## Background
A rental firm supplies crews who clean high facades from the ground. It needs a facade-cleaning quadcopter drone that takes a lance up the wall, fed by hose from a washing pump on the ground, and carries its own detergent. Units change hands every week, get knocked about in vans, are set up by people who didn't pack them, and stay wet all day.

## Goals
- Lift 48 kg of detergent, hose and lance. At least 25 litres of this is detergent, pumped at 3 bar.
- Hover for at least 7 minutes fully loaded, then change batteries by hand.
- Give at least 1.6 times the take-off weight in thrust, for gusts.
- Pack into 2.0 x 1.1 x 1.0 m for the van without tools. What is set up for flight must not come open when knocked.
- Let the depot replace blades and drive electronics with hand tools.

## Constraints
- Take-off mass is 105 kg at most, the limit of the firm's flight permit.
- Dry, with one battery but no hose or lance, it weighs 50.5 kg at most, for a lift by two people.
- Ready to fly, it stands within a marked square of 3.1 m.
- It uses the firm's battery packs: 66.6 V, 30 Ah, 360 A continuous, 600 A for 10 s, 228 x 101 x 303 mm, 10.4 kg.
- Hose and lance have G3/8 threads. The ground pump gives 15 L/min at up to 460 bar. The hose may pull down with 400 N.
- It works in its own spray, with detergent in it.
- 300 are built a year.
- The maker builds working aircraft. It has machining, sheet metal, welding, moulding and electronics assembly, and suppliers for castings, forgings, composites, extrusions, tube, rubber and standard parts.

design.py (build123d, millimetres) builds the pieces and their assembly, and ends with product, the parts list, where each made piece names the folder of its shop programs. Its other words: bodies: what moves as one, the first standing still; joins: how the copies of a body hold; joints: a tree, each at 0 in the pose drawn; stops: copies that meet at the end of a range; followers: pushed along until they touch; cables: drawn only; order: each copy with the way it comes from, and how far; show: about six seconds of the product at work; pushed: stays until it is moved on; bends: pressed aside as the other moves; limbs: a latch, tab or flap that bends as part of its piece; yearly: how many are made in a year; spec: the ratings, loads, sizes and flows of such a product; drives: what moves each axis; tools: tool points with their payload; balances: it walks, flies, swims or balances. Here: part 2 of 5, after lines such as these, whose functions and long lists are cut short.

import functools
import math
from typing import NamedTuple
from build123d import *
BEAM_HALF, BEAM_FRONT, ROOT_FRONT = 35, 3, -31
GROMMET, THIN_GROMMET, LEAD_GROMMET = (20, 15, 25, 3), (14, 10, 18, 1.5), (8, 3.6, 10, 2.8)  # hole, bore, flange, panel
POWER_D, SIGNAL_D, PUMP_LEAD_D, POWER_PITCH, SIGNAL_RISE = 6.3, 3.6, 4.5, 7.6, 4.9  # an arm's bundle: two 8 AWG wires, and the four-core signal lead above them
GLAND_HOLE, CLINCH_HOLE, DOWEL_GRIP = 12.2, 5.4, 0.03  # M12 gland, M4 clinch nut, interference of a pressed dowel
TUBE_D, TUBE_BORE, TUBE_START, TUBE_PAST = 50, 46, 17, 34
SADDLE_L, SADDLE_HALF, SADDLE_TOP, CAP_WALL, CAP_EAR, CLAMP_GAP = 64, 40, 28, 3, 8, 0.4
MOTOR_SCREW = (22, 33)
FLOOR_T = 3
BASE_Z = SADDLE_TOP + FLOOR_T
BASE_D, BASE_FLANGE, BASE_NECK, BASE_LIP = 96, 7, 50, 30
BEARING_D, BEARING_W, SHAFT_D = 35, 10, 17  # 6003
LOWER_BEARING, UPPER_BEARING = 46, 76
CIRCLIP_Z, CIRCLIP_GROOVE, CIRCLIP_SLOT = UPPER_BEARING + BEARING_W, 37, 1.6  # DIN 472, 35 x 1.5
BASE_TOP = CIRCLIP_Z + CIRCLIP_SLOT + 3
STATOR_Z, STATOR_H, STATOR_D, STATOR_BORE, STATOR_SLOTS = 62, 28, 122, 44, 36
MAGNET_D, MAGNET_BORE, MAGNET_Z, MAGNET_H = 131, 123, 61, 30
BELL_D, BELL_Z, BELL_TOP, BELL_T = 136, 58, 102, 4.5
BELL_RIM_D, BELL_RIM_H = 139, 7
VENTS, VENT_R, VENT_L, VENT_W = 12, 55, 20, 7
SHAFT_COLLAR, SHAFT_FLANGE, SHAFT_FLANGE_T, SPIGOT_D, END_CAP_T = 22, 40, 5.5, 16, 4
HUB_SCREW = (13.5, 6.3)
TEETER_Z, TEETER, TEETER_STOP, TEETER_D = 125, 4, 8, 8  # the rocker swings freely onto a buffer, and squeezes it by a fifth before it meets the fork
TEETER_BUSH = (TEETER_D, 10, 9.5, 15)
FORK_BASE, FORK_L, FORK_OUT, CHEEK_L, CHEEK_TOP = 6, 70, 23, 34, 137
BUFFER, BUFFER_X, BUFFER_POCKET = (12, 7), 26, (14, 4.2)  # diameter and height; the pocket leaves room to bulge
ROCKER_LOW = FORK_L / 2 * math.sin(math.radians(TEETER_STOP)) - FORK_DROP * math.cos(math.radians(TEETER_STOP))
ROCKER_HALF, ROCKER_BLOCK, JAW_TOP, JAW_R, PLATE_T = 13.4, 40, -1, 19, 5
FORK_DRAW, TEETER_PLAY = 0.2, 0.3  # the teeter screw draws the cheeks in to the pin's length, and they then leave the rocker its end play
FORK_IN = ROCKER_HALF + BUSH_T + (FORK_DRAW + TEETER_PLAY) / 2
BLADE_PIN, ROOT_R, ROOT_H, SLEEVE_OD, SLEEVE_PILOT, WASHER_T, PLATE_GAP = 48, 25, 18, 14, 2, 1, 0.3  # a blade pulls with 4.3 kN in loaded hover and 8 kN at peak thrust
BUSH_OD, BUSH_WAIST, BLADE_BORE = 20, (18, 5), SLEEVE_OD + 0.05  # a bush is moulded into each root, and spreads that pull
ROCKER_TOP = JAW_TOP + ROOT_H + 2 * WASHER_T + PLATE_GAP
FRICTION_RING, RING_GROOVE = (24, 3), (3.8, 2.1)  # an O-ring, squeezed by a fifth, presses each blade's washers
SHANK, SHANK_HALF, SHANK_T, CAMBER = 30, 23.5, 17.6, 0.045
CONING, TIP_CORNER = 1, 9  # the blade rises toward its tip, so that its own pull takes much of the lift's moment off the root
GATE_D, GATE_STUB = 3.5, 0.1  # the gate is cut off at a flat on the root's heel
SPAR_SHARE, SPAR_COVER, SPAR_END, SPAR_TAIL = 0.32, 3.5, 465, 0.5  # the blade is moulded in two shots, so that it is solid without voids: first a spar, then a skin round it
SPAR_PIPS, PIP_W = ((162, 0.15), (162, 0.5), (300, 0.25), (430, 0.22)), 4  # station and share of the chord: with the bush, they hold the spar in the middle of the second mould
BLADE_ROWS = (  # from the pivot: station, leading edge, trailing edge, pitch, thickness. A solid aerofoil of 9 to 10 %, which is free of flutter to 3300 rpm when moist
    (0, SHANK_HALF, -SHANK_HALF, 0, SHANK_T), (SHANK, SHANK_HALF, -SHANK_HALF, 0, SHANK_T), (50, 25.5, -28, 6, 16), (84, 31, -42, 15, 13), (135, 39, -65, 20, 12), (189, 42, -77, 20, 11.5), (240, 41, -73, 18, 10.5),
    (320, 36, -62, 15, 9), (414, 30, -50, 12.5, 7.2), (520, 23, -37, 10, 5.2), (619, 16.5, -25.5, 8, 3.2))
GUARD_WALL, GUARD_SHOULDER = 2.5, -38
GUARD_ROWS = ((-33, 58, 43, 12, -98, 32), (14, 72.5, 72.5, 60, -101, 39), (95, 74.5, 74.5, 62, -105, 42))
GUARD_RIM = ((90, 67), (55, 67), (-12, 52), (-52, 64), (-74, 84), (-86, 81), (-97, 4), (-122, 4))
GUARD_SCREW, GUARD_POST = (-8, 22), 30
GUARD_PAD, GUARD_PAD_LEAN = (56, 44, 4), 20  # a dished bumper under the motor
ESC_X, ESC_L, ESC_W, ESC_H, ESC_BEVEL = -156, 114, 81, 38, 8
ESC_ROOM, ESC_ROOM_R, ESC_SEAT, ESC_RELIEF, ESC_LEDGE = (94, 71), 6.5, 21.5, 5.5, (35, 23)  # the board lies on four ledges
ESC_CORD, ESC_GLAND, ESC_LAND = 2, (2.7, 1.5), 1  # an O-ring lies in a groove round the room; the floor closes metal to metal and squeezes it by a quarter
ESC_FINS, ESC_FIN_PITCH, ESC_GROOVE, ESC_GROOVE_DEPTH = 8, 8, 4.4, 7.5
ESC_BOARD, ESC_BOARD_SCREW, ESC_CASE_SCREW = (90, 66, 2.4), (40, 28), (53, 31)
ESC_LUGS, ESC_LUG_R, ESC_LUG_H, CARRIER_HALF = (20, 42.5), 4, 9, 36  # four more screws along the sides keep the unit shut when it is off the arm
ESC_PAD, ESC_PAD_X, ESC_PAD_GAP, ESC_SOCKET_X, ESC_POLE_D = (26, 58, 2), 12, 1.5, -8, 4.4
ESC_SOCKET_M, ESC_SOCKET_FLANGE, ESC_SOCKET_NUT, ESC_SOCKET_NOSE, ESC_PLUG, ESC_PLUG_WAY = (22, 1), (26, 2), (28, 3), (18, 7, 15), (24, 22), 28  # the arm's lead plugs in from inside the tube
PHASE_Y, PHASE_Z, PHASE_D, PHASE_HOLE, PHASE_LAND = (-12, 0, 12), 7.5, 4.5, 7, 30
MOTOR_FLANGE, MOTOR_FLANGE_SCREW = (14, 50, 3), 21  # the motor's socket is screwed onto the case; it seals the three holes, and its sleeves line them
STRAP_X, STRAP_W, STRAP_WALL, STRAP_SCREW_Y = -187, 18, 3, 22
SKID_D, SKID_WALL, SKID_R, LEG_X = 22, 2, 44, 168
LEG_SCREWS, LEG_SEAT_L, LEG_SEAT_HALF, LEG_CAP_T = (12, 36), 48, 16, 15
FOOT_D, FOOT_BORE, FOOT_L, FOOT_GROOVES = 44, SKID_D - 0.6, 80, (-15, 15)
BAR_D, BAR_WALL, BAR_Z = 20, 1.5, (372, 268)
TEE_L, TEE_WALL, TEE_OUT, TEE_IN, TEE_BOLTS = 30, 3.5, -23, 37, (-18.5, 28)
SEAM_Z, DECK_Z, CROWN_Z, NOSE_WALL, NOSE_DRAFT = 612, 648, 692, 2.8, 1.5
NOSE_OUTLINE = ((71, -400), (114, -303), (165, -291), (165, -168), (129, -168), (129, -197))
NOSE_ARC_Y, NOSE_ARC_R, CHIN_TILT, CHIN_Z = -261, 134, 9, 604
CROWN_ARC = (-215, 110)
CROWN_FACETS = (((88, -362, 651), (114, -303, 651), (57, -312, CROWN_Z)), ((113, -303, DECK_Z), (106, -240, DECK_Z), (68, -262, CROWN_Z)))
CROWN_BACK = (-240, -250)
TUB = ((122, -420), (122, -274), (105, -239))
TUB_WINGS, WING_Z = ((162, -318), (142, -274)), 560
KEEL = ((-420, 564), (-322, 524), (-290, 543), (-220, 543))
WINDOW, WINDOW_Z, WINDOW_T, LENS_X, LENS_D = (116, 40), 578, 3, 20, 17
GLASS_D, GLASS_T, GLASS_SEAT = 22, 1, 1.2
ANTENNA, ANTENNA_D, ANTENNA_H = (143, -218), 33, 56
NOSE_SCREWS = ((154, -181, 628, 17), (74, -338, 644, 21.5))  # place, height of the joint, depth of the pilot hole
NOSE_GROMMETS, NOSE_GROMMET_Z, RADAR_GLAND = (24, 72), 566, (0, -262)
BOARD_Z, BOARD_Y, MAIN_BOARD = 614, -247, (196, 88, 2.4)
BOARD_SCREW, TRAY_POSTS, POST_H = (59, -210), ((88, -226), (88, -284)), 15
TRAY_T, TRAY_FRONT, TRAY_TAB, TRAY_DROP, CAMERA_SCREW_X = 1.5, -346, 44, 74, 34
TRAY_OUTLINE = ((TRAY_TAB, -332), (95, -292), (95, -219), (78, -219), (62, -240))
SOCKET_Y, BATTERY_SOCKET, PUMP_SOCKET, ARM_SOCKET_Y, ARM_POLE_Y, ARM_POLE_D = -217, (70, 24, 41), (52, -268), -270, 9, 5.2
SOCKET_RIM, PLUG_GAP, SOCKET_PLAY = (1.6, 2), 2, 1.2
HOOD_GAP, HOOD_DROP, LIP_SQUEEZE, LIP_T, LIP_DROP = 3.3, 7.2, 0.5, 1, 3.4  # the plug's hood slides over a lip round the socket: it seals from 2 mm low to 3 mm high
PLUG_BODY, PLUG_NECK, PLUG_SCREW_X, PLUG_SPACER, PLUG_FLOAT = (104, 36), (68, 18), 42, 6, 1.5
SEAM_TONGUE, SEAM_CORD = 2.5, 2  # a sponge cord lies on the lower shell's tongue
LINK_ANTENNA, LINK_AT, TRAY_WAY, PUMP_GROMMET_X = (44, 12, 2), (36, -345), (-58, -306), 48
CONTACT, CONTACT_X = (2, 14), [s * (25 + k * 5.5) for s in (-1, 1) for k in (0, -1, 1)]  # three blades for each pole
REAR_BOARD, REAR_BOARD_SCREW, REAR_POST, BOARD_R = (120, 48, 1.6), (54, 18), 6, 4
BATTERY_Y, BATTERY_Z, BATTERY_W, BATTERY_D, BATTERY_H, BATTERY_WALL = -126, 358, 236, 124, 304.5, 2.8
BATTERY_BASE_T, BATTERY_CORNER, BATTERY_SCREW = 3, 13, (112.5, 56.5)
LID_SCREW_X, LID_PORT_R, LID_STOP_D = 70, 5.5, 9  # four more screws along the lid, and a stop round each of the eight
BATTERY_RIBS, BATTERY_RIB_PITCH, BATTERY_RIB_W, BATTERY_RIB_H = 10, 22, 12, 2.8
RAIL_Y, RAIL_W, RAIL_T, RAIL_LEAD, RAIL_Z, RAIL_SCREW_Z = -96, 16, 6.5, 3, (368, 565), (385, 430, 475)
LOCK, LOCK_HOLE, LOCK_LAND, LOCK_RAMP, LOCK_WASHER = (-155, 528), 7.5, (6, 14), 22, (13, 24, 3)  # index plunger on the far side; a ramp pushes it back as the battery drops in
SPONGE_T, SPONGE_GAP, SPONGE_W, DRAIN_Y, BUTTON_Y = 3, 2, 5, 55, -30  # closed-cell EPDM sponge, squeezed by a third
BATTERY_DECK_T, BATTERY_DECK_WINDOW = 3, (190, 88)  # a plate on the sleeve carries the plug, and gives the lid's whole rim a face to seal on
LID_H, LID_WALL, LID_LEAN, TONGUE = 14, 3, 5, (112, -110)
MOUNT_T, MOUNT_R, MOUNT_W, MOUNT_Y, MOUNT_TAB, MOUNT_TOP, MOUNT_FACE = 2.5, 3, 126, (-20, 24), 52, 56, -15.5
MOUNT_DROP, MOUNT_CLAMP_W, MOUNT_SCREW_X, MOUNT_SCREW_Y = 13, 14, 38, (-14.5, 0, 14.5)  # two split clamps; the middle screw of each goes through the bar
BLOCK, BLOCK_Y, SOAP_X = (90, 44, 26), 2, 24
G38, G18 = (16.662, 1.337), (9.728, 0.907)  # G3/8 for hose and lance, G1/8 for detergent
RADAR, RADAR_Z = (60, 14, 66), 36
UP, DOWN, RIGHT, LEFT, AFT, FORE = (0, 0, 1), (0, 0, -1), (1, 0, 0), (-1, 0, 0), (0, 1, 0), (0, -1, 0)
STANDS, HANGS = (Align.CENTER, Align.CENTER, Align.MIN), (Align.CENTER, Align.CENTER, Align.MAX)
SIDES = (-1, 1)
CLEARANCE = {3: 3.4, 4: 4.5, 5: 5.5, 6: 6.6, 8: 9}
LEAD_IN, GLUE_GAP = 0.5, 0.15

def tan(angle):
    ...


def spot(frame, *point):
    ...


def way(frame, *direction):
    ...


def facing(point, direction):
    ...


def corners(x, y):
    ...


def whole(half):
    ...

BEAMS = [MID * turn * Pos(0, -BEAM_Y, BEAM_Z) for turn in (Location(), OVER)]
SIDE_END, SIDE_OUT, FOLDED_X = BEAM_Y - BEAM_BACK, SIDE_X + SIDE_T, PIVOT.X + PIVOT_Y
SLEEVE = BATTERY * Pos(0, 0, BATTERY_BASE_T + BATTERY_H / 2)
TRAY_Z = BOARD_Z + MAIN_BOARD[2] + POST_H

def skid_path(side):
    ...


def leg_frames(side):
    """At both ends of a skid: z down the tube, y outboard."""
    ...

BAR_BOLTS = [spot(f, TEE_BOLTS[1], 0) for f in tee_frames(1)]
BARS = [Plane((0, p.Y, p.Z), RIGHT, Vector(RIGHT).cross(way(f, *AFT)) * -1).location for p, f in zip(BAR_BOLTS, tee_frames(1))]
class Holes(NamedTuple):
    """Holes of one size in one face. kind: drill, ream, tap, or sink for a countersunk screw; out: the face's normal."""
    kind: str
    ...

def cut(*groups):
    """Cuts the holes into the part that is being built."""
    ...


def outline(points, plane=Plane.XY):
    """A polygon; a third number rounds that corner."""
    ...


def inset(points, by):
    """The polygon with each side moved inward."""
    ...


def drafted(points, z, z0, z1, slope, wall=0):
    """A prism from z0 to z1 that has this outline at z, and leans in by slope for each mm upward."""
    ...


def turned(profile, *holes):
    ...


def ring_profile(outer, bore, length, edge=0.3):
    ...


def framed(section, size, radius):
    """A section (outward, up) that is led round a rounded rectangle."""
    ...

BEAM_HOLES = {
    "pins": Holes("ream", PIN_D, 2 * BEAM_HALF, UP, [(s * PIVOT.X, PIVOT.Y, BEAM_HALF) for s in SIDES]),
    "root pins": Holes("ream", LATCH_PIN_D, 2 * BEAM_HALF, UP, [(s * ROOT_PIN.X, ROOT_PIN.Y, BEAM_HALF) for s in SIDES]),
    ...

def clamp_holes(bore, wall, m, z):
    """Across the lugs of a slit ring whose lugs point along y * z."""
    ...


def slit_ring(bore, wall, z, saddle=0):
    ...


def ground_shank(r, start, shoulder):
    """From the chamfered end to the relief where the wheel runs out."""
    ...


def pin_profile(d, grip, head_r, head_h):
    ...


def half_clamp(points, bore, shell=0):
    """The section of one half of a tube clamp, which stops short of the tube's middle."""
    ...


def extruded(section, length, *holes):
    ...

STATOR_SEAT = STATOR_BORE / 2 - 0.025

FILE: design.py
BASE_OUTSIDE = [(STATOR_SEAT - 0.8, BASE_TOP), (STATOR_SEAT, BASE_TOP - 0.8), (STATOR_SEAT, STATOR_Z), (BASE_NECK / 2, STATOR_Z), (BASE_NECK / 2, BASE_Z + BASE_FLANGE + 4),
                (BASE_NECK / 2 + 4, BASE_Z + BASE_FLANGE), (BASE_D / 2 - 0.5, BASE_Z + BASE_FLANGE), (BASE_D / 2, BASE_Z + BASE_FLANGE - 0.5), (BASE_D / 2, BASE_Z)]
BASE_INSIDE = [(BEARING_D / 2 + 0.5, BASE_TOP), (BEARING_D / 2, BASE_TOP - 0.5), (BEARING_D / 2, LOWER_BEARING), (BASE_LIP / 2, LOWER_BEARING), (BASE_LIP / 2, BASE_Z)]
BASE_HOLES = Holes("tap", 5, BASE_FLANGE, DOWN, [(x, y, BASE_Z) for x, y in corners(*MOTOR_SCREW)])


def make_motor_base():
    with BuildPart() as base:
        add(turned(BASE_OUTSIDE + BASE_INSIDE[::-1], BASE_HOLES))
        with Locations((0, 0, CIRCLIP_Z)):
            Cylinder(CIRCLIP_GROOVE / 2, CIRCLIP_SLOT, align=STANDS, mode=Mode.SUBTRACT)
    return base.part


BELL_CEILING, MAGNET_SEAT = BELL_TOP - BELL_T, MAGNET_D / 2 + 0.03
BELL_OUTSIDE = [(BELL_D / 2 - 0.5, BELL_Z), (BELL_D / 2, BELL_Z + 0.5), (BELL_D / 2, BELL_TOP - BELL_RIM_H), (BELL_RIM_D / 2, BELL_TOP - BELL_RIM_H),
                (BELL_RIM_D / 2, BELL_TOP - 3), (BELL_RIM_D / 2 - 3, BELL_TOP)]
BELL_INSIDE = [(MAGNET_SEAT + 0.5, BELL_Z), (MAGNET_SEAT, BELL_Z + 0.5), (MAGNET_SEAT, MAGNET_Z + MAGNET_H), (MAGNET_SEAT - 2.5, MAGNET_Z + MAGNET_H), (MAGNET_SEAT - 2.5, BELL_CEILING)]
BELL_HOLES = Holes("drill", CLEARANCE[5], BELL_T, UP, [(x, y, BELL_TOP) for x, y in corners(*HUB_SCREW)])


def make_motor_bell():
    with BuildPart() as bell:
        add(turned(BELL_OUTSIDE + [(SPIGOT_D / 2, BELL_TOP), (SPIGOT_D / 2, BELL_CEILING)] + BELL_INSIDE[::-1], BELL_HOLES))
        with BuildSketch(Plane.XY.offset(BELL_CEILING)):  # vents that pump cooling air
            with PolarLocations(VENT_R, VENTS):
                SlotOverall(VENT_L, VENT_W, rotation=90)
        extrude(amount=BELL_T, mode=Mode.SUBTRACT)
    return bell.part


SHAFT_END, SHAFT_NECK, SPIGOT_TOP = LOWER_BEARING + 0.3, BELL_CEILING - SHAFT_FLANGE_T, BELL_TOP + 4
JOURNAL_D = SHAFT_D + 0.005  # k5
SHAFT_LOWER = [*ground_shank(JOURNAL_D / 2, SHAFT_END, CIRCLIP_Z), (SHAFT_COLLAR / 2, CIRCLIP_Z), (SHAFT_COLLAR / 2, SHAFT_NECK),
               (SHAFT_FLANGE / 2 - 0.5, SHAFT_NECK), (SHAFT_FLANGE / 2, SHAFT_NECK + 0.5), (SHAFT_FLANGE / 2, BELL_CEILING)]
SHAFT_UPPER = [(SPIGOT_D / 2 - 0.52, SPIGOT_TOP), (SPIGOT_D / 2 - 0.02, SPIGOT_TOP - 0.5), (SPIGOT_D / 2 - 0.02, BELL_CEILING)]
SHAFT_THREAD = Holes("tap", 8, 19, DOWN, [(0, 0, SHAFT_END)], False)
SHAFT_HOLES = Holes("tap", 5, SHAFT_FLANGE_T, UP, [(x, y, BELL_CEILING) for x, y in corners(*HUB_SCREW)])
SPACER_L = UPPER_BEARING - LOWER_BEARING - BEARING_W
OUTER_SPACER, INNER_SPACER = ring_profile(BEARING_D - 0.2, BASE_LIP, SPACER_L), ring_profile(SHAFT_COLLAR, SHAFT_D + 0.2, SPACER_L)
END_CAP = ring_profile(SHAFT_COLLAR, 8.5, END_CAP_T, 0.5)


def make_rotor_shaft():
    return turned([(0, SHAFT_END)] + SHAFT_LOWER + SHAFT_UPPER[::-1] + [(0, SPIGOT_TOP)], SHAFT_THREAD, SHAFT_HOLES)


def make_outer_spacer():
    return turned(OUTER_SPACER)


def make_inner_spacer():
    return turned(INNER_SPACER)


def make_shaft_cap():
    return turned(END_CAP)


def make_stator_core():
    with BuildPart() as core:
        with BuildSketch(Plane.XY.offset(STATOR_Z)):
            Circle(STATOR_D / 2)
            Circle(STATOR_BORE / 2, mode=Mode.SUBTRACT)
            with PolarLocations(33, 6):
                Circle(7.5, mode=Mode.SUBTRACT)
            with PolarLocations(STATOR_D / 2 - 6, STATOR_SLOTS):
                Rectangle(16, 4.6, mode=Mode.SUBTRACT)
        extrude(amount=STATOR_H)
    return core.part


def make_stator_winding():
    with BuildPart() as winding:
        with Locations((0, 0, STATOR_Z - 5.1), (0, 0, STATOR_Z + STATOR_H + 0.1)):
            add(turned(ring_profile(STATOR_D - 3, 92, 5, 1.5)))
        with BuildSketch(Plane.XY.offset(STATOR_Z - 1)):
            with PolarLocations(STATOR_D / 2 - 9, STATOR_SLOTS):
                Rectangle(10, 4.6)
        extrude(amount=STATOR_H + 2)
    return winding.part


def make_magnet_ring():
    return turned(ring_profile(MAGNET_D, MAGNET_BORE, MAGNET_H))


# ---------------------------------------------------------------- hub and blades
FORK_SCREWS = Holes("sink", 5, FORK_BASE, UP, [(x, y, BELL_TOP + FORK_BASE) for x, y in corners(*HUB_SCREW)])
FORK_PILOT = Holes("ream", SPIGOT_D, FORK_BASE, DOWN, [(0, 0, BELL_TOP)])
FORK_PIN = Holes("ream", TEETER_D, 2 * FORK_OUT, AFT, [(0, FORK_OUT, TEETER_Z)])
BUFFER_SEATS = [(s * BUFFER_X, 0, BELL_TOP + FORK_BASE - BUFFER_POCKET[1]) for s in SIDES]


def make_hub_fork():
    with BuildPart() as fork:
        with BuildSketch(Plane.XY.offset(BELL_TOP)):
            RectangleRounded(FORK_L, 2 * FORK_OUT, 6)
        extrude(amount=FORK_BASE)
        cheek = [(-CHEEK_L / 2, BELL_TOP), (CHEEK_L / 2, BELL_TOP), (CHEEK_L / 2, CHEEK_TOP, 6), (-CHEEK_L / 2, CHEEK_TOP, 6)]
        for s in SIDES:
            extrude(outline(cheek, Plane.XZ.offset(s * FORK_IN)), s * (FORK_OUT - FORK_IN))
        with Locations(*BUFFER_SEATS):
            Cylinder(BUFFER_POCKET[0] / 2, BUFFER_POCKET[1], align=STANDS, mode=Mode.SUBTRACT)
        cut(FORK_SCREWS, FORK_PILOT, FORK_PIN)
    return fork.part


def hub_plan(z):
    with BuildSketch(Plane.XY.offset(z)) as plan:
        Rectangle(2 * BLADE_PIN, 2 * ROCKER_HALF)
        with Locations(*[(s * BLADE_PIN, 0) for s in SIDES]):
            Circle(JAW_R)
        fillet(plan.vertices().filter_by(lambda v: abs(abs(v.Y) - ROCKER_HALF) < 0.01), 10)
    return plan.sketch


ROCKER_THREADS = Holes("tap", 8, JAW_TOP - SLEEVE_PILOT - ROCKER_LOW, UP, [(s * BLADE_PIN, 0, JAW_TOP - SLEEVE_PILOT) for s in SIDES])
ROCKER_BORE = Holes("ream", TEETER_BUSH[1], 2 * ROCKER_HALF, AFT, [(0, ROCKER_HALF, 0)])
PLATE_HOLES = Holes("drill", 8.5, PLATE_T - SLEEVE_PILOT, DOWN, [(s * BLADE_PIN, 0, SLEEVE_PILOT) for s in SIDES])
BLADE_SLEEVE = ring_profile(SLEEVE_OD - 0.04, 8.4, ROCKER_TOP - JAW_TOP + 2 * SLEEVE_PILOT)
TEETER_GRIP = 2 * FORK_OUT - FORK_DRAW
TEETER_PROFILE = pin_profile(TEETER_D, TEETER_GRIP, 6.5, 2.5)
TEETER_THREAD = Holes("tap", 5, 11, DOWN, [(0, 0, -TEETER_GRIP)], False)


def make_hub_rocker():
    with BuildPart() as rocker:
        extrude(hub_plan(ROCKER_LOW), JAW_TOP - ROCKER_LOW)
        with Locations((0, 0, JAW_TOP)):
            Box(ROCKER_BLOCK, 2 * ROCKER_HALF, ROCKER_TOP - JAW_TOP, align=STANDS)
        with Locations(*ROCKER_THREADS.at):
            Cylinder(SLEEVE_OD / 2, SLEEVE_PILOT, align=STANDS, mode=Mode.SUBTRACT)
        cut(ROCKER_THREADS, ROCKER_BORE, ROCKER_BORE.far)
    return rocker.part


def make_hub_plate():
    with BuildPart() as plate:
        extrude(hub_plan(0), PLATE_T)
        with Locations(*PLATE_HOLES.at):
            Cylinder(SLEEVE_OD / 2, SLEEVE_PILOT, align=HANGS, mode=Mode.SUBTRACT)
        with BuildSketch():
            with Locations(*[p[:2] for p in PLATE_HOLES.at]):
                Circle(FRICTION_RING[0] / 2 + RING_GROOVE[0])
                Circle(FRICTION_RING[0] / 2, mode=Mode.SUBTRACT)
        extrude(amount=RING_GROOVE[1], mode=Mode.SUBTRACT)
        cut(PLATE_HOLES)
    return plate.part


def make_blade_sleeve():
    return turned(BLADE_SLEEVE)


def make_blade_bush():  # the spar closes round its waist
    with BuildPart() as bush:
        Cylinder(BUSH_OD / 2, ROOT_H)
        Cylinder(BUSH_OD / 2, BUSH_WAIST[1], mode=Mode.SUBTRACT)
        Cylinder(BUSH_WAIST[0] / 2, BUSH_WAIST[1])
        Cylinder(BLADE_BORE / 2, ROOT_H, mode=Mode.SUBTRACT)
    return bush.part


def make_teeter_pin():
    return turned(TEETER_PROFILE, TEETER_THREAD)


def blade_row(x):
    """Leading edge, trailing edge, pitch and thickness at a station, on a smooth curve through the rows."""
    rows = BLADE_ROWS
    k = max(i for i in range(len(rows) - 1) if rows[i][0] <= x)
    rate = lambda i, c: (rows[i + 1][c] - rows[i][c]) / (rows[i + 1][0] - rows[i][0])

    def slope(i, c):
        if i in (0, len(rows) - 1):
            return rate(i - 1, c) if i else 0
        p, q = rate(i - 1, c), rate(i, c)
        return 2 * p * q / (p + q) if p * q > 0 else 0

    h = rows[k + 1][0] - rows[k][0]
    t = (x - rows[k][0]) / h
    return [(1 + 2 * t) * (1 - t) ** 2 * rows[k][c] + t * (1 - t) ** 2 * h * slope(k, c) + t * t * (3 - 2 * t) * rows[k + 1][c] + t * t * (t - 1) * h * slope(k + 1, c) for c in range(1, 5)]


BLADE_STATIONS = (0, 10, 20, SHANK, 40, 50, 66, 84, 108, 135, 162, 189, 215, 240, 280, 320, 365, 414, 465, 520, 570, BLADE_ROWS[-1][0])
CHORD_SHARES = (0, 0.02, 0.06, 0.12, 0.2, 0.3, 0.42, 0.55, 0.67, 0.78, 0.87, 0.94, 1)


def blade_point(x, f, side=0):
    """At the share f of the chord behind the leading edge: on the camber line, or on the upper (1) or lower (-1) face."""
    lead, trail, pitch, thick = blade_row(x)
    out = max(x - SHANK, 0)
    grown = min(out / 70, 1)  # from the full, even section of the shank to an aerofoil that is thickest at a fifth of its chord
    grown = grown * grown * (3 - 2 * grown)
    chord, edge = lead + (trail - lead) * f, 2.6 - grown * (0.8 + 0.8 * f)
    foil = edge + (thick - edge) * math.sin(math.pi * f ** (1 - 0.55 * grown)) ** (0.4 + 0.85 * grown) if 0 < f < 1 else edge
    camber = CAMBER * grown * (lead - trail) * (4 * f * (1 - f) - 0.9)
    z = chord * math.sin(math.radians(pitch)) + camber + grown * out * tan(CONING)
    return Vector(x, chord * math.cos(math.radians(pitch)), z + side * foil / 2)


def blade_section(x, first=0, last=1, depth=1):
    """The aerofoil between two shares of its chord, with this share of its thickness."""
    upper, lower = (Edge.make_spline([blade_point(x, first + f * (last - first), side * depth) for f in CHORD_SHARES], parameters=list(range(len(CHORD_SHARES)))) for side in (1, -1))
    return Wire([upper, Edge.make_line(upper @ 1, lower @ 1), lower, Edge.make_line(lower @ 0, upper @ 0)])


def spar_section(x):
    lead, trail, *_ = blade_row(x)
    first, out = SPAR_COVER / (lead - trail), max(x - SHANK, 0) / (SPAR_END - SHANK)
    return blade_section(x, first, 1 - first - (1 - first - SPAR_TAIL) * out ** 0.7, SPAR_SHARE)


def heel(r):
    return math.sqrt(r ** 2 - GATE_D ** 2 / 4)


def root_disc(r, h):
    """Its rim is crowned, for draft to both sides."""
    with BuildPart() as disc:
        Sphere(r)
        with Locations((-heel(r), 0, 0)):
            Box(3 * r, 3 * r, h, align=(Align.MIN, Align.CENTER, Align.CENTER), mode=Mode.INTERSECT)
    return disc.part


@functools.cache
def blade_blank():
    with BuildPart() as blank:
        add(root_disc(ROOT_R, ROOT_H))
        add(Solid.make_loft([blade_section(x) for x in BLADE_STATIONS]))
        tip, lead, trail, *_ = BLADE_ROWS[-1]
        for edge, s in ((lead, 1), (trail, -1)):  # the tip's corners
            extrude(outline([(tip - TIP_CORNER, edge + 2 * s), (tip + 2, edge + 2 * s), (tip + 2, edge - TIP_CORNER * s)]), 40, both=True, mode=Mode.SUBTRACT)
    return blank.part


@functools.cache
def spar_blank():
    """Its pips stand out beyond the blade's faces."""
    with BuildPart() as blank:
        add(root_disc(ROOT_R - SPAR_COVER, SPAR_SHARE * ROOT_H))
        add(Solid.make_loft([spar_section(x) for x in BLADE_STATIONS if x <= SPAR_END]))
        with BuildSketch(*[Plane(blade_point(x, f), RIGHT, out) for x, f in SPAR_PIPS for out in (UP, DOWN)]):
            Rectangle(PIP_W, PIP_W)
        extrude(amount=ROOT_H, taper=3)
    return blank.part


def spar_stub():
    """What is left of the spar's gate; the second shot closes over it."""
    return facing((-heel(ROOT_R - SPAR_COVER), 0, 0), LEFT) * Cylinder(GATE_D / 2 + GATE_STUB, 2 * GATE_STUB)


def make_ccw_spar():
    with BuildPart() as spar:
        add(spar_blank())
        add(blade_blank(), mode=Mode.INTERSECT)
        Cylinder(BUSH_WAIST[0] / 2, ROOT_H, mode=Mode.SUBTRACT)
        add(make_blade_bush(), mode=Mode.SUBTRACT)
    return spar.part


def make_cw_spar():
    return mirror(make_ccw_spar(), Plane.XZ)


def make_ccw_blade():
    with BuildPart() as blade:
        add(blade_blank())
        add([spar_blank(), spar_stub()], mode=Mode.SUBTRACT)
        Cylinder(BUSH_OD / 2, 2 * ROOT_H, mode=Mode.SUBTRACT)
    return blade.part


def make_cw_blade():
    return mirror(make_ccw_blade(), Plane.XZ)


# ---------------------------------------------------------------- guard and speed controller
GUARD_HOLES = [Holes("sink", 4, GUARD_WALL + 1, (0, s, 0), [(GUARD_SCREW[0], s * (SADDLE_HALF + GUARD_POST + GUARD_WALL), GUARD_SCREW[1])]) for s in SIDES]


def guard_body(wall=0):
    sections = []
    for k, (z, nose, w, r, end, waist) in enumerate(GUARD_ROWS):
        lift = (wall, 0, wall)[k]
        side = wall * (0.6, 1.02, 1)[k]
        half = [(nose - side, w - side, r - side), (GUARD_SHOULDER, w - side, 40), (end + wall, waist - wall, 4)]
        sections.append(outline([(x, -y, r) for x, y, r in half[::-1]] + half, Plane.XY.offset(z + lift)).face().outer_wire())
    with BuildPart() as body:
        add(Solid.make_loft(sections, ruled=True))
        with BuildSketch(Plane.XY.offset(GUARD_ROWS[0][0] + wall)):
            RectangleRounded(*(size - 1.4 * wall for size in GUARD_PAD[:2]), 10 - 0.7 * wall)
        extrude(amount=-GUARD_PAD[2], taper=GUARD_PAD_LEAN)
    return body.part


def guard_above_rim():
    with BuildPart() as above:
        extrude(outline([*((x, z, 8 * (0 < k < len(GUARD_RIM) - 2)) for k, (x, z) in enumerate(GUARD_RIM)), (GUARD_RIM[-1][0], 130), (GUARD_RIM[0][0], 130)], Plane.XZ), 95, both=True)
        with Locations(facing((GUARD_RIM[-1][0], 0, 0), RIGHT)):  # the tube lies in this notch
            Cylinder(TUBE_D / 2 + 0.3, 32, align=STANDS)
        extrude(outline(whole([(TUBE_D / 2 + 0.3, 0), (TUBE_D / 2 + 2, 50)]), Plane.YZ.offset(GUARD_RIM[-1][0])), 32)
    return above.part


def guard_room():
    floor = GUARD_ROWS[0][0] + GUARD_WALL
    with BuildPart() as room:
        add(guard_body(GUARD_WALL))
        with Locations((20, 0, -TUBE_D / 2 - CAP_WALL - 0.1)):  # a rib that bears on the saddle's cap
            Box(1.8, 30, 2 * GUARD_PAD[2], align=HANGS, mode=Mode.SUBTRACT)
        with Locations((44, 0, floor), (8, 0, floor - GUARD_PAD[2]), (-80, 0, floor)):  # drains
            Cylinder(3, GUARD_WALL + 1, align=HANGS)
    return room.part


def make_motor_guard(drilled=True):
    with BuildPart() as guard:
        add(guard_body())
        add([guard_above_rim(), guard_room()], mode=Mode.SUBTRACT)
        cut(*GUARD_HOLES * drilled)
    return guard.part


ESC_CASE_HOLES = [Holes("tap", 3, 8.5, DOWN, [(x, y, 0) for x, y in corners(*ESC_CASE_SCREW)], False),
                  Holes("tap", 3, 7, DOWN, [(x, y, ESC_SEAT) for x, y in corners(*ESC_BOARD_SCREW)], False)]
ESC_LUG_HOLES = Holes("tap", 3, ESC_LUG_H, DOWN, [(x, y, 0) for x, y in corners(*ESC_LUGS)])
PHASE_HOLES = Holes("drill", PHASE_HOLE, (ESC_L - ESC_ROOM[0]) / 2, RIGHT, [(ESC_L / 2, y, PHASE_Z) for y in PHASE_Y])
MOTOR_SOCKET_HOLES = Holes("tap", 3, 6, RIGHT, [(ESC_L / 2, s * MOTOR_FLANGE_SCREW, PHASE_Z) for s in SIDES], False)
SEAL_HOLES = [(s * POWER_PITCH / 2, 0, POWER_D) for s in SIDES] + [(0, SIGNAL_RISE, SIGNAL_D)]


def make_cable_seal():  # snaps into a wall, whose hole squeezes it onto an arm's three leads: it seals them and takes their pull
    hole, _, flange, wall = GROMMET
    r = hole / 2 + 0.25
    with BuildPart() as seal:
        add(turned([(0, -wall - 2), (r - 0.6, -wall - 2), (r + 0.55, -wall - 0.4), (r + 0.55, -wall), (r, -wall), (r, 0), (flange / 2, 0), (flange / 2, 2, 0.8), (0, 2)]))
        for x, y, d in SEAL_HOLES:
            with Locations((x, y)):
                Cylinder(d / 2, 4 * wall, mode=Mode.SUBTRACT)
    return seal.part


def esc_footprint():
    with BuildSketch() as plan:
        RectangleRounded(ESC_L, ESC_W, ESC_BEVEL + 1)
        with Locations(*corners(*ESC_LUGS)):
            Circle(ESC_LUG_R)
        fillet(plan.vertices().filter_by(lambda v: abs(abs(v.Y) - ESC_W / 2) < 0.01 and abs(v.X) < 2 * ESC_LUGS[0]), 3.2)
    return plan.sketch


def make_esc_case():
    (a, b), (x, y) = (v / 2 for v in ESC_ROOM), ESC_LEDGE
    relief = [(x, -b, 3.2), (x, -y, 3.2), (a, -y, 3.2), (a, y, 3.2), (x, y, 3.2), (x, b, 3.2)]
    with BuildPart() as case:
        with BuildSketch():
            RectangleRounded(ESC_L, ESC_W, ESC_BEVEL + 1)
        extrude(amount=ESC_H)
        chamfer(case.edges().group_by(Axis.Z)[-1], ESC_BEVEL)
        extrude(esc_footprint(), ESC_LUG_H)
        with BuildSketch():
            RectangleRounded(*ESC_ROOM, ESC_ROOM_R)
        extrude(amount=ESC_SEAT, mode=Mode.SUBTRACT)
        with BuildSketch():  # the O-ring's groove
            for grow, mode in ((ESC_LAND + ESC_GLAND[0], Mode.ADD), (ESC_LAND, Mode.SUBTRACT)):
                RectangleRounded(*(size + 2 * grow for size in ESC_ROOM), ESC_ROOM_R + grow, mode=mode)
        extrude(amount=ESC_GLAND[1], mode=Mode.SUBTRACT)
        extrude(outline(relief + [(-p[0], *p[1:]) for p in relief[::-1]], Plane.XY.offset(ESC_SEAT)), ESC_RELIEF, mode=Mode.SUBTRACT)
        with BuildSketch(Plane.XY.offset(ESC_SEAT + ESC_PAD_GAP)):  # a boss reaches down to the thermal pad
            with Locations((ESC_PAD_X, 0)):
                RectangleRounded(*ESC_PAD[:2], 3)
        extrude(amount=ESC_RELIEF)
        with Locations((0, 0, ESC_H)), GridLocations(ESC_FIN_PITCH, 0, ESC_FINS, 1):
            Box(ESC_GROOVE, ESC_W, ESC_GROOVE_DEPTH, align=HANGS, mode=Mode.SUBTRACT)
        cut(*ESC_CASE_HOLES, ESC_LUG_HOLES, PHASE_HOLES, MOTOR_SOCKET_HOLES)
    return case.part


def make_esc_floor():  # only the sealed socket passes through it into the room
    with BuildPart() as floor:
        extrude(esc_footprint(), FLOOR_T)
        cut(Holes("drill", CLEARANCE[3], FLOOR_T, DOWN, ESC_CASE_HOLES[0].at + ESC_LUG_HOLES.at), Holes("drill", ESC_SOCKET_M[0] + 0.4, FLOOR_T, DOWN, [(ESC_SOCKET_X, 0, 0)]))
    return floor.part


CARRIER_SINKS = Holes("sink", 4, FLOOR_T, UP, [(STRAP_X, s * STRAP_SCREW_Y, FLOOR_T) for s in SIDES])


def make_esc_carrier():
    near, far, neck = ESC_X + ESC_L / 2 + 1, ESC_X - ESC_L / 2 - 1, 23
    half = [(SADDLE_L / 2, SADDLE_HALF, 5), (-SADDLE_L / 2, SADDLE_HALF, 5), (-SADDLE_L / 2 - 18, neck, 10), (near, neck, 2), (near, CARRIER_HALF, 4.5), (far, CARRIER_HALF, 4.5)]
    with BuildPart() as carrier:
        extrude(outline(half + [(x, -y, r) for x, y, r in half[::-1]]), FLOOR_T)
        cut(Holes("drill", CLEARANCE[5], FLOOR_T, UP, [(x, y, FLOOR_T) for x, y in corners(*MOTOR_SCREW)]),
            Holes("drill", CLEARANCE[3], FLOOR_T, UP, [(ESC_X + x, y, FLOOR_T) for x, y in corners(*ESC_CASE_SCREW)]),
            Holes("drill", ESC_SOCKET_NUT[0] + 2, FLOOR_T, UP, [(ESC_X + ESC_SOCKET_X, 0, FLOOR_T)]), CARRIER_SINKS)
    return carrier.part


STRAP_HOLES = [*clamp_holes(TUBE_D, STRAP_WALL, 4, -1), Holes("tap", 4, 8.2, AFT, [(s * STRAP_SCREW_Y, SADDLE_TOP, 0) for s in SIDES], False)]


def make_esc_strap():
    with BuildPart() as strap:
        extrude(slit_ring(TUBE_D, STRAP_WALL, -1, SADDLE_TOP), STRAP_W / 2, both=True)
        cut(*STRAP_HOLES)
    return strap.part


def bare_board(size, holes):
    with BuildPart() as board:
        with BuildSketch():
            RectangleRounded(*size[:2], BOARD_R)
            with Locations(*holes):
                Circle(1.6, mode=Mode.SUBTRACT)
        extrude(amount=size[2])
    return board.part


MAIN_BOARD_HOLES = [(s * x, y - BOARD_Y) for x, y in (BOARD_SCREW, *TRAY_POSTS) for s in SIDES]
CONTACT_SLOT = (CONTACT[0] + 0.4, CONTACT[1] + 2.4)

def make_esc_board():
    with BuildPart() as board:
        add(bare_board(ESC_BOARD, corners(*ESC_BOARD_SCREW)))
        cut(Holes("drill", ESC_POLE_D, ESC_BOARD[2], DOWN, [(ESC_SOCKET_X, s * POWER_PITCH / 2, 0) for s in SIDES]))  # plated, for the socket's poles
    return board.part


def make_main_board():
    with BuildPart() as board:
        add(bare_board(MAIN_BOARD, MAIN_BOARD_HOLES))
        with BuildSketch():  # plated slots and holes for the power connectors
            with Locations(*[(x, SOCKET_Y - BOARD_Y) for x in CONTACT_X]):
                SlotOverall(*CONTACT_SLOT[::-1], rotation=90)
            with Locations(*[(x, ARM_SOCKET_Y - BOARD_Y + y) for across in NOSE_GROMMETS for x, y in corners(across, ARM_POLE_Y)]):
                Circle(ARM_POLE_D / 2)
        extrude(amount=MAIN_BOARD[2], mode=Mode.SUBTRACT)
    return board.part


def make_pump_board():
    return bare_board(REAR_BOARD, corners(*REAR_BOARD_SCREW))


# ---------------------------------------------------------------- landing gear
def skid_holes(side):
    return Holes("drill", CLEARANCE[6], SKID_D, (side, 0, 0), [tuple(spot(f, 0, SKID_D / 2, s)) for f in leg_frames(side) for s in LEG_SCREWS])


def skid(side):
    with BuildPart() as tube:
        with BuildLine() as path:
            FilletPolyline(*skid_path(side), radius=SKID_R)
        with BuildSketch(Plane(leg_frames(side)[0])):
            Circle(SKID_D / 2)
            Circle(SKID_D / 2 - SKID_WALL, mode=Mode.SUBTRACT)
        sweep(path=path.wire())
        cut(skid_holes(side))
    return tube.part


def make_left_skid():
    return skid(1)


def make_right_skid():
    return skid(-1)


LEG_SEAT_T = LEG_X - SIDE_OUT


def leg_clamp_section(thick, flat):
    return half_clamp([(-LEG_SEAT_HALF, 0), (LEG_SEAT_HALF, 0), (LEG_SEAT_HALF, 8, 3), (flat, thick, 2), (-flat, thick, 2), (-LEG_SEAT_HALF, 8, 3)], SKID_D)


def leg_clamp_holes(thick):
    return Holes("drill", CLEARANCE[6], thick, AFT, [(0, thick, s - LEG_SEAT_L / 2) for s in LEG_SCREWS])


LEG_SEAT, LEG_CAP = (LEG_SEAT_T, 13), (LEG_CAP_T, 8)


def make_leg_seat():
    return extruded(leg_clamp_section(*LEG_SEAT), LEG_SEAT_L, leg_clamp_holes(LEG_SEAT_T))


def make_leg_cap():
    return extruded(leg_clamp_section(*LEG_CAP), LEG_SEAT_L, leg_clamp_holes(LEG_CAP_T))


TEE_LUG, TEE_EAR = CLAMP_GAP + TEE_WALL + 0.5, BAR_D / 2 + TEE_WALL
TEE_HOLES = [Holes("drill", CLEARANCE[4], TEE_LUG, AFT, [(TEE_BOLTS[0], TEE_LUG, 0)]), Holes("drill", CLEARANCE[4], TEE_WALL, AFT, [(TEE_BOLTS[1], TEE_EAR, 0)])]


def tee_section():
    with BuildSketch() as section:
        add(half_clamp([(TEE_OUT, 0), (0, 0), (0, TEE_LUG), (TEE_OUT, TEE_LUG, 1.5)], SKID_D, TEE_WALL))
        add(outline([(6, BAR_D / 2), (TEE_IN, BAR_D / 2), (TEE_IN, TEE_EAR, 1.5), (5, TEE_EAR)]))
    return section.sketch


def make_tee_half():
    return extruded(tee_section(), TEE_L, *TEE_HOLES)


def bar_length(k):
    return 2 * round(BAR_BOLTS[k].X + 10)


def bar_holes(k):
    ends = Holes("drill", CLEARANCE[4], BAR_D, AFT, [(s * BAR_BOLTS[k].X, BAR_D / 2, 0) for s in SIDES])
    plumb = way(BARS[k].inverse(), *UP)
    return [ends] if k else [ends, Holes("drill", CLEARANCE[5], BAR_D, tuple(plumb), [tuple(plumb * (BAR_D / 2) + Vector(s * MOUNT_SCREW_X, 0)) for s in SIDES])]


def crossbar(k):
    with BuildPart() as bar:
        with BuildSketch(Plane.YZ):
            Circle(BAR_D / 2)
            Circle(BAR_D / 2 - BAR_WALL, mode=Mode.SUBTRACT)
        extrude(amount=bar_length(k) / 2, both=True)
        cut(*bar_holes(k))
    return bar.part


def make_front_crossbar():
    return crossbar(0)


CORE_D, END_CORE_L = BAR_D - 2 * BAR_WALL - 0.2, 18
END_CORE_HOLE = Holes("drill", CLEARANCE[4], CORE_D, RIGHT, [(CORE_D / 2, 0, END_CORE_L / 2)])


def make_end_core():  # keeps a tee's screw from crushing the tube
    return turned(ring_profile(CORE_D, 0, END_CORE_L, LEAD_IN), END_CORE_HOLE)


def make_rear_crossbar():
    return crossbar(1)


def foot_profile(bore):
    r, end = FOOT_D / 2, FOOT_L / 2
    grooves = [p for z in FOOT_GROOVES for p in ((r, z - 3.5, 1.5), (r - 4, z - 2, 1), (r - 4, z + 2, 1), (r, z + 3.5, 1.5))]
    return [(bore / 2, -end), (r, -end, 5), *grooves, (r, end, 5), (bore / 2, end)]


def make_foot_sleeve():
    return turned(foot_profile(FOOT_BORE))


RADAR_SCREWS = [(s * 16, RADAR_Z) for s in SIDES]
MOUNT_SCREWS = [(s * MOUNT_SCREW_X, y) for s in SIDES for y in MOUNT_SCREW_Y]
LANCE_CLAMP_HOLES = Holes("drill", CLEARANCE[5], MOUNT_DROP, AFT, [(y, MOUNT_DROP, 0) for y in MOUNT_SCREW_Y])


def lance_clamp_section():
    half = MOUNT_SCREW_Y[-1] + 5
    return half_clamp([(-half, 0), (half, 0), (half, MOUNT_DROP, 1), (-half, MOUNT_DROP, 1)], BAR_D)


def make_lance_clamp():
    return extruded(lance_clamp_section(), MOUNT_CLAMP_W, LANCE_CLAMP_HOLES)


def make_lance_bracket():
    top, low, back = -MOUNT_DROP, -MOUNT_DROP - MOUNT_T, MOUNT_FACE + MOUNT_T
    root = back + MOUNT_R + 4
    section = [(root, top), (back, top, MOUNT_R), (back, MOUNT_TOP), (MOUNT_FACE, MOUNT_TOP), (MOUNT_FACE, low, MOUNT_R + MOUNT_T), (root, low)]
    with BuildPart() as bracket:
        with BuildSketch(Plane.XY.offset(low)):
            with Locations((0, sum(MOUNT_Y) / 2)):
                RectangleRounded(MOUNT_W, MOUNT_Y[1] - MOUNT_Y[0], 4)
            with Locations((0, root)):  # frees the radar's tab for its bend
                Rectangle(MOUNT_TAB + 2 * MOUNT_R, MOUNT_TAB, align=(Align.CENTER, Align.MAX), mode=Mode.SUBTRACT)
        extrude(amount=MOUNT_T)
        extrude(outline(section, Plane.YZ), MOUNT_TAB / 2, both=True)
        cut(Holes("drill", CLEARANCE[5], MOUNT_T, UP, [(x, y, top) for x, y in MOUNT_SCREWS]),
            Holes("drill", CLEARANCE[4], MOUNT_T, AFT, [(x, back, z) for x, z in RADAR_SCREWS]))
    return bracket.part


BLOCK_MID = -BLOCK[2] / 2
BLOCK_BOLTS = Holes("tap", 5, 9.5, UP, [(x, y - BLOCK_Y, 0) for x, y in MOUNT_SCREWS], False)


def block_ports(s):
    face = (0, s, 0)
    return [Holes("tap", G38[0], 12, face, [(0, s * BLOCK[1] / 2, BLOCK_MID)], False, G38[1]), Holes("tap", G18[0], 9, face, [(SOAP_X, s * BLOCK[1] / 2, BLOCK_MID)], False, G18[1])]


BLOCK_WAYS = [Holes("drill", d, BLOCK[1], AFT, [(x, BLOCK[1] / 2, BLOCK_MID)]) for d, x in ((10, 0), (6, SOAP_X))]


def make_lance_block():  # the ground hose screws into the back; the lance, and beside it the detergent's own tube and fan nozzle, into the front
    with BuildPart() as block:
        with BuildSketch():
            RectangleRounded(*BLOCK[:2], 3)
        extrude(amount=-BLOCK[2])
        cut(BLOCK_BOLTS, *block_ports(1), *block_ports(-1), *BLOCK_WAYS)
    return block.part


# ---------------------------------------------------------------- nose
def nose_walls(z0, z1, wall):
    """The outline drawn up or down from the seam, with its draft and its round front."""
    slope = tan(NOSE_DRAFT) * (1 if z0 + z1 > 2 * SEAM_Z else -1)
    with BuildPart() as front:
        with Locations((0, -390, z0)):
            Box(200, 80, z1 - z0, align=STANDS)
        with Locations((0, NOSE_ARC_Y, z0)):
            Cone(*(NOSE_ARC_R - wall - slope * (z - SEAM_Z) for z in (z0, z1)), z1 - z0, align=STANDS, mode=Mode.SUBTRACT)
    with BuildPart() as walls:
        add(drafted(whole(NOSE_OUTLINE), SEAM_Z, z0, z1, slope, wall))
        add(front.part, mode=Mode.SUBTRACT)
    return walls.part


def nose_roof(wall):
    """All that lies under the deck and the faceted crown."""
    rise, drop = CROWN_Z - DECK_Z - 2, wall * 1.17
    circles = [Wire.make_circle(NOSE_ARC_R + (CROWN_ARC[1] - NOSE_ARC_R) * t, Plane((0, NOSE_ARC_Y + (CROWN_ARC[0] - NOSE_ARC_Y) * t, DECK_Z + 2 + rise * t - drop), AFT, UP)) for t in (-1.2, 1.1)]
    facets = [[Vector(s * x, y, z) for x, y, z in facet] for facet in CROWN_FACETS for s in SIDES]
    facets.append([Vector(0, CROWN_BACK[0], DECK_Z), Vector(1, CROWN_BACK[0], DECK_Z), Vector(0, CROWN_BACK[1], CROWN_Z)])
    with BuildPart() as roof:
        add(Solid.make_loft(circles, ruled=True))
        split(bisect_by=Plane.XY.offset(CROWN_Z - wall), keep=Keep.BOTTOM)
        for a, b, c in facets:
            normal = (b - a).cross(c - a)
            split(bisect_by=Plane(a, z_dir=normal * math.copysign(1, normal.Z)).offset(-wall), keep=Keep.BOTTOM)
        with Locations((0, -280, DECK_Z - wall)):
            Box(400, 300, 60, align=HANGS)
    return roof.part


def nose_top_body(wall=0):
    with BuildPart() as body:
        add(nose_walls(SEAM_Z - bool(wall), CROWN_Z + 5, wall))
        add(nose_roof(wall), mode=Mode.INTERSECT)
        if not wall:  # a rim round the battery's socket carries its seal
            with BuildSketch(Plane.XY.offset(DECK_Z)):
                with Locations((0, SOCKET_Y)):
                    RectangleRounded(*(size + 2 * SOCKET_PLAY + 2 * SOCKET_RIM[0] for size in BATTERY_SOCKET[:2]), 4 + SOCKET_RIM[0])
            extrude(amount=SOCKET_RIM[1], taper=1)
    return body.part


def nose_top_room():
    with BuildPart() as room:
        add(nose_top_body(NOSE_WALL))
        add(nose_walls(SEAM_Z - 1, SEAM_Z + SEAM_TONGUE + SEAM_CORD - 0.6, NOSE_WALL / 2))  # rebate for the lower shell's tongue and the cord
        for x, y, z, reach in NOSE_SCREWS:
            with Locations(*[(s * x, y, z) for s in SIDES]):
                Cone(4.2, 4.7, 2 * reach, align=STANDS, mode=Mode.SUBTRACT)
                Cone(1.75, 1.55, reach, align=STANDS)
        with Locations(*[(s * ANTENNA[0], ANTENNA[1], DECK_Z - NOSE_WALL - 1) for s in SIDES]):
            Cylinder(6.2, NOSE_WALL + 2, align=STANDS)
        with BuildSketch(Plane.XY.offset(DECK_Z - NOSE_WALL - 1)):  # the battery's socket stands through the deck
            with Locations((0, SOCKET_Y)):
                RectangleRounded(*(size + 2 * SOCKET_PLAY for size in BATTERY_SOCKET[:2]), 3 + SOCKET_PLAY)
        extrude(amount=NOSE_WALL + SOCKET_RIM[1] + 2, taper=1)
    return room.part


def make_nose_top():
    with BuildPart() as shell:
        add(nose_top_body())
        add(nose_top_room(), mode=Mode.SUBTRACT)
    return shell.part


def make_seam_cord():
    z = SEAM_Z + SEAM_TONGUE
    with BuildPart() as cord:
        add(nose_walls(z, z + SEAM_CORD, NOSE_WALL / 2 + 0.1))
        add(nose_walls(z - 1, z + SEAM_CORD + 1, NOSE_WALL + 0.2), mode=Mode.SUBTRACT)
    return cord.part


SOCKET_TOP = BOARD_Z + MAIN_BOARD[2] + BATTERY_SOCKET[2]


def make_socket_seal():  # its sleeve fills the gap round the battery's socket; its lip roofs that gap, and presses outward on the plug's hood
    grip, sleeve, tip, foot = -0.15, SOCKET_PLAY + 0.2, HOOD_GAP + LIP_SQUEEZE, DECK_Z - NOSE_WALL - SOCKET_TOP
    section = [(grip, 0), (sleeve + LIP_T / 2, 0), (tip, LIP_T / 2 - LIP_DROP), (tip, -LIP_DROP), (tip - LIP_T, -LIP_DROP), (sleeve, -1.5 * LIP_T), (sleeve, foot), (grip, foot)]
    return framed(outline(section), BATTERY_SOCKET, 3)


CHIN = Pos(0, NOSE_ARC_Y, CHIN_Z) * Rot(CHIN_TILT, 0, 0)
CHIN_R = (NOSE_ARC_R - 0.4) * math.cos(math.radians(CHIN_TILT))
WELL_TOPS = [(x, y, z, 4.5) for x, y, z, _ in NOSE_SCREWS] + [(*TRAY_POSTS[1], BOARD_Z - 8, 3.2)]
BOSSES = ((*BOARD_SCREW, 9.5), (*TRAY_POSTS[0], 11.5), (*TRAY_POSTS[1], 7.5))  # with the depth of each hole


def nose_wells(wall=0):
    """They core the tall bosses from below."""
    with BuildPart() as wells:
        for x, y, top, r in WELL_TOPS:
            with Locations(*[(s * x, y, top - (0 if wall else NOSE_WALL)) for s in SIDES]):
                Cone(r + wall * 0.8 + 2.2, r + wall * 0.8, 125, align=HANGS)
    return wells.part


def nose_bottom_body(wall=0):
    with BuildPart() as tub:
        add(drafted(whole(TUB), CHIN_Z, 510, DECK_Z, -tan(2), wall))
        extrude(outline(inset([*KEEL, (KEEL[-1][0], CROWN_Z), (KEEL[0][0], CROWN_Z)], wall), Plane.YZ), 200, both=True, mode=Mode.INTERSECT)
        add(drafted(whole(TUB_WINGS), CHIN_Z, WING_Z + wall, 620, -tan(2), wall + 0.5))
        with Locations(BEAMS[0] * Pos(0, -40, BEAM_HALF + wall)):  # the tub lies on the crossbeam
            Box(400, 320, 60, align=STANDS)
    with BuildPart() as chin:
        with Locations((0, -385, 560)):
            Box(200, 90, 120)
        with Locations(CHIN):
            Cylinder(CHIN_R - wall, 300, mode=Mode.SUBTRACT)
    with BuildPart() as body:
        add(nose_walls(515, DECK_Z - 2 if wall else SEAM_Z, wall))
        add(tub.part, mode=Mode.INTERSECT)
        add(chin.part, mode=Mode.SUBTRACT)
        if not wall:
            add(nose_walls(SEAM_Z - 1, SEAM_Z + SEAM_TONGUE, NOSE_WALL / 2 + 0.1))  # tongue
            for x, y, top in [(x, y, BOARD_Z) for x, y, _ in BOSSES] + [p[:3] for p in NOSE_SCREWS]:
                with Locations(*[(s * x, y, top) for s in SIDES]):
                    Cylinder(7.6, top - SEAM_Z + 1, align=HANGS)
        add(nose_wells(wall), mode=Mode.SUBTRACT)
    return body.part


def nose_bottom_room():
    with BuildPart() as room:
        add(nose_bottom_body(NOSE_WALL))
        for x, y, depth in BOSSES:
            with Locations(*[(s * x, y, BOARD_Z) for s in SIDES]):
                Cone(4.3, 4, depth + 1.5, align=HANGS, mode=Mode.SUBTRACT)
                Cylinder(2, depth, align=HANGS)  # for M3 inserts
        with Locations(*[(s * x, y, z) for x, y, z, _ in NOSE_SCREWS for s in SIDES]):
            Cylinder(2.3, NOSE_WALL + 1, align=HANGS)
        with Locations((*RADAR_GLAND, KEEL[-1][1] - 1)):
            Cylinder(GLAND_HOLE / 2, NOSE_WALL + 2, align=STANDS)
    return room.part


def window_prism(grow, near, far, draft=1):
    """The window's outline drawn forward; with a positive draft it widens toward the front."""
    with BuildPart() as prism:
        for y in (near, far):
            with BuildSketch(Plane.XZ.offset(-y)):
                with Locations((0, WINDOW_Z)):
                    g = grow + (near - y) * tan(draft)
                    RectangleRounded(WINDOW[0] + 2 * g, WINDOW[1] + 2 * g, 13 + g)
        loft(ruled=True)
    return prism.part


WINDOW_OPENING = (-7, -362, -440)
TUB_BACK = TUB[-1][1] - (CHIN_Z - NOSE_GROMMET_Z) * tan(2)
TUB_OUT = (0, math.cos(math.radians(2)), -math.sin(math.radians(2)))
NOSE_HOLES = [Holes("drill", GROMMET[0], NOSE_WALL + 1, TUB_OUT, [(s * x, TUB_BACK, NOSE_GROMMET_Z) for x in NOSE_GROMMETS for s in SIDES]),
              Holes("drill", CLEARANCE[4], NOSE_WALL, tuple(way(BEAMS[0], *UP)), [tuple(spot(BEAMS[0] * Pos(0, 0, NOSE_WALL), *p)) for p in BEAM_HOLES["nose"].at]),
              Holes("drill", LEAD_GROMMET[0], NOSE_WALL + 1, TUB_OUT, [(PUMP_GROMMET_X, TUB_BACK, NOSE_GROMMET_Z)]),
              Holes("drill", 6, NOSE_WALL + 3, DOWN, [(0, *KEEL[1])])]  # the last one drains the keel


def make_nose_bottom(drilled=True):
    with BuildPart() as shell:
        add(nose_bottom_body())
        add([nose_bottom_room(), window_prism(*WINDOW_OPENING)], mode=Mode.SUBTRACT)
        cut(*NOSE_HOLES * drilled)
    return shell.part


def glass_seat(side):
    """Square to the bezel's face, in front of the lens or the lamp."""
    r = CHIN_R + WINDOW_T - GLASS_SEAT
    turn, tilt = math.asin(side * LENS_X / r), math.radians(CHIN_TILT)
    height = (WINDOW_Z - CHIN_Z + r * math.cos(turn) * math.sin(tilt)) / math.cos(tilt)
    return CHIN * Rot(0, 0, math.degrees(turn)) * facing((0, -r, height), FORE)


GLASS_SEATS = [glass_seat(s) for s in SIDES]


def make_camera_bezel():
    with BuildPart() as bezel:
        with Locations(CHIN):
            Cylinder(CHIN_R + WINDOW_T + 1, 200)
        add(window_prism(-4.5, -362, -410), mode=Mode.SUBTRACT)  # the face lies 1 below its rim
        with Locations(CHIN):
            Cylinder(CHIN_R + WINDOW_T, 200)
            Cylinder(CHIN_R + GLUE_GAP, 200, mode=Mode.SUBTRACT)
        add(window_prism(0.2, -362, -410, -0.6), mode=Mode.INTERSECT)
        with Locations(*[facing((s * LENS_X, -380, WINDOW_Z), FORE) for s in SIDES]):
            Cone(LENS_D / 2, LENS_D / 2 + 0.5, 20, align=STANDS, mode=Mode.SUBTRACT)
        with Locations(*GLASS_SEATS):
            Cone(GLASS_D / 2 + 0.3, GLASS_D / 2 + 1.3, 2, align=STANDS, mode=Mode.SUBTRACT)
    return bezel.part


TRAY_HOLES = [(s * x, y) for x, y in TRAY_POSTS for s in SIDES]


def make_avionics_tray():
    back, tab = TRAY_FRONT + TRAY_T, TRAY_OUTLINE[0][1]
    section = [(tab, 0), (back, 0, TRAY_T), (back, -TRAY_DROP), (TRAY_FRONT, -TRAY_DROP), (TRAY_FRONT, TRAY_T, 2 * TRAY_T), (tab, TRAY_T)]
    with BuildPart() as tray:
        extrude(outline([(x, y, 4 * (y != tab)) for x, y in whole(TRAY_OUTLINE)]), TRAY_T)
        extrude(outline(section, Plane.YZ), TRAY_TAB, both=True)
        cut(Holes("drill", CLEARANCE[3], TRAY_T, UP, [(x, y, TRAY_T) for x, y in TRAY_HOLES]), Holes("drill", 12, TRAY_T, AFT, [(0, back, WINDOW_Z - TRAY_Z)]),
            Holes("drill", THIN_GROMMET[0], TRAY_T, UP, [(*TRAY_WAY, TRAY_T)]), Holes("drill", CLEARANCE[3], TRAY_T, AFT, [(s * CAMERA_SCREW_X, back, WINDOW_Z - TRAY_Z) for s in SIDES]))
    return tray.part


# ---------------------------------------------------------------- battery
def battery_room():
    a, b, c = BATTERY_W / 2 - BATTERY_WALL, BATTERY_D / 2 - BATTERY_WALL, BATTERY_CORNER
    return outline([(x, y, 3) for x, y in whole([(a - c, -b), (a, c - b), (a, b - c), (a - c, b)])])


def battery_section():
    w, d = BATTERY_W / 2, BATTERY_D / 2
    rail, lock = RAIL_Y - BATTERY_Y, LOCK[0] - BATTERY_Y
    with BuildSketch() as section:
        RectangleRounded(BATTERY_W, BATTERY_D, 4)
        with Locations((0, -d - BATTERY_RIB_H / 2)), GridLocations(BATTERY_RIB_PITCH, 0, BATTERY_RIBS, 1):
            Trapezoid(BATTERY_RIB_W + 3, BATTERY_RIB_H, 60, rotation=180)
        with Locations(*[(x, rail + y) for x, y in corners(w, RAIL_W / 2 + 1.9)]):  # each rail runs between two ribs
            RectangleRounded(10, 3, 1)
        with Locations((w + LOCK_LAND[0], lock)):  # land for the locking pin
            RectangleRounded(LOCK_LAND[0] + 2, LOCK_LAND[1], 1.5, align=(Align.MAX, Align.CENTER))
        add(battery_room(), mode=Mode.SUBTRACT)
        with Locations(*corners(LID_SCREW_X, BATTERY_SCREW[1] - BATTERY_WALL / 2)):  # ports for the lid's screws
            RectangleRounded(2 * LID_PORT_R, 2 * LID_PORT_R - BATTERY_WALL, 3)
    return section.sketch


LID_SCREWS = corners(*BATTERY_SCREW) + corners(LID_SCREW_X, BATTERY_SCREW[1])
BATTERY_HOLES = [*(Holes("tap", 4, 12, (0, 0, s), [(x, y, s * BATTERY_H / 2) for x, y in points], False) for s, points in zip(SIDES, (corners(*BATTERY_SCREW), LID_SCREWS))),
                 Holes("drill", LOCK_HOLE, LOCK_LAND[0] - 0.4, RIGHT, [(BATTERY_W / 2 + LOCK_LAND[0], LOCK[0] - BATTERY_Y, LOCK[1] - SLEEVE.position.Z)], False)]
BASE_SINKS = Holes("sink", 4, BATTERY_BASE_T, DOWN, [(x, y, 0) for x, y in corners(*BATTERY_SCREW)])


def make_battery_sleeve():
    w, foot = BATTERY_W / 2, -BATTERY_H / 2
    ramp = [(w, foot), (w + LOCK_LAND[0], foot), (w + LOCK_LAND[0], foot + LOCK_RAMP)]
    with BuildPart() as sleeve:
        add(extruded(battery_section(), BATTERY_H, *BATTERY_HOLES))
        extrude(outline(ramp, Plane.XZ.offset(BATTERY_Y - LOCK[0])), LOCK_LAND[1], both=True, mode=Mode.SUBTRACT)
    return sleeve.part


def make_battery_base():
    with BuildPart() as base:
        with BuildSketch():
            RectangleRounded(BATTERY_W, BATTERY_D + 1, 4)
            with Locations(*[(0, s * DRAIN_Y) for s in SIDES]):  # drains beside the pack
                Circle(2.5, mode=Mode.SUBTRACT)
        extrude(amount=BATTERY_BASE_T)
        cut(BASE_SINKS)
    return base.part


PLUG_Y = SOCKET_Y - BATTERY_Y
LID_PLAN = whole([(TONGUE[0] / 2, TONGUE[1]), (TONGUE[0] / 2, -BATTERY_D / 2), (BATTERY_W / 2, -BATTERY_D / 2), (BATTERY_W / 2, BATTERY_D / 2)])


def make_battery_deck():
    with BuildPart() as deck:
        with BuildSketch():
            add(outline([(x, y, 2) for x, y in LID_PLAN]))
            RectangleRounded(*BATTERY_DECK_WINDOW, 8, mode=Mode.SUBTRACT)
            with Locations((0, PLUG_Y)):  # the plug's neck and its two spacers float in this window
                RectangleRounded(*(size + 2 * PLUG_FLOAT for size in PLUG_NECK), 3, mode=Mode.SUBTRACT)
                SlotCenterToCenter(2 * PLUG_SCREW_X, PLUG_SPACER + 2 * PLUG_FLOAT, mode=Mode.SUBTRACT)
            with Locations(*LID_SCREWS):
                Circle(CLEARANCE[4] / 2, mode=Mode.SUBTRACT)
        extrude(amount=BATTERY_DECK_T)
    return deck.part
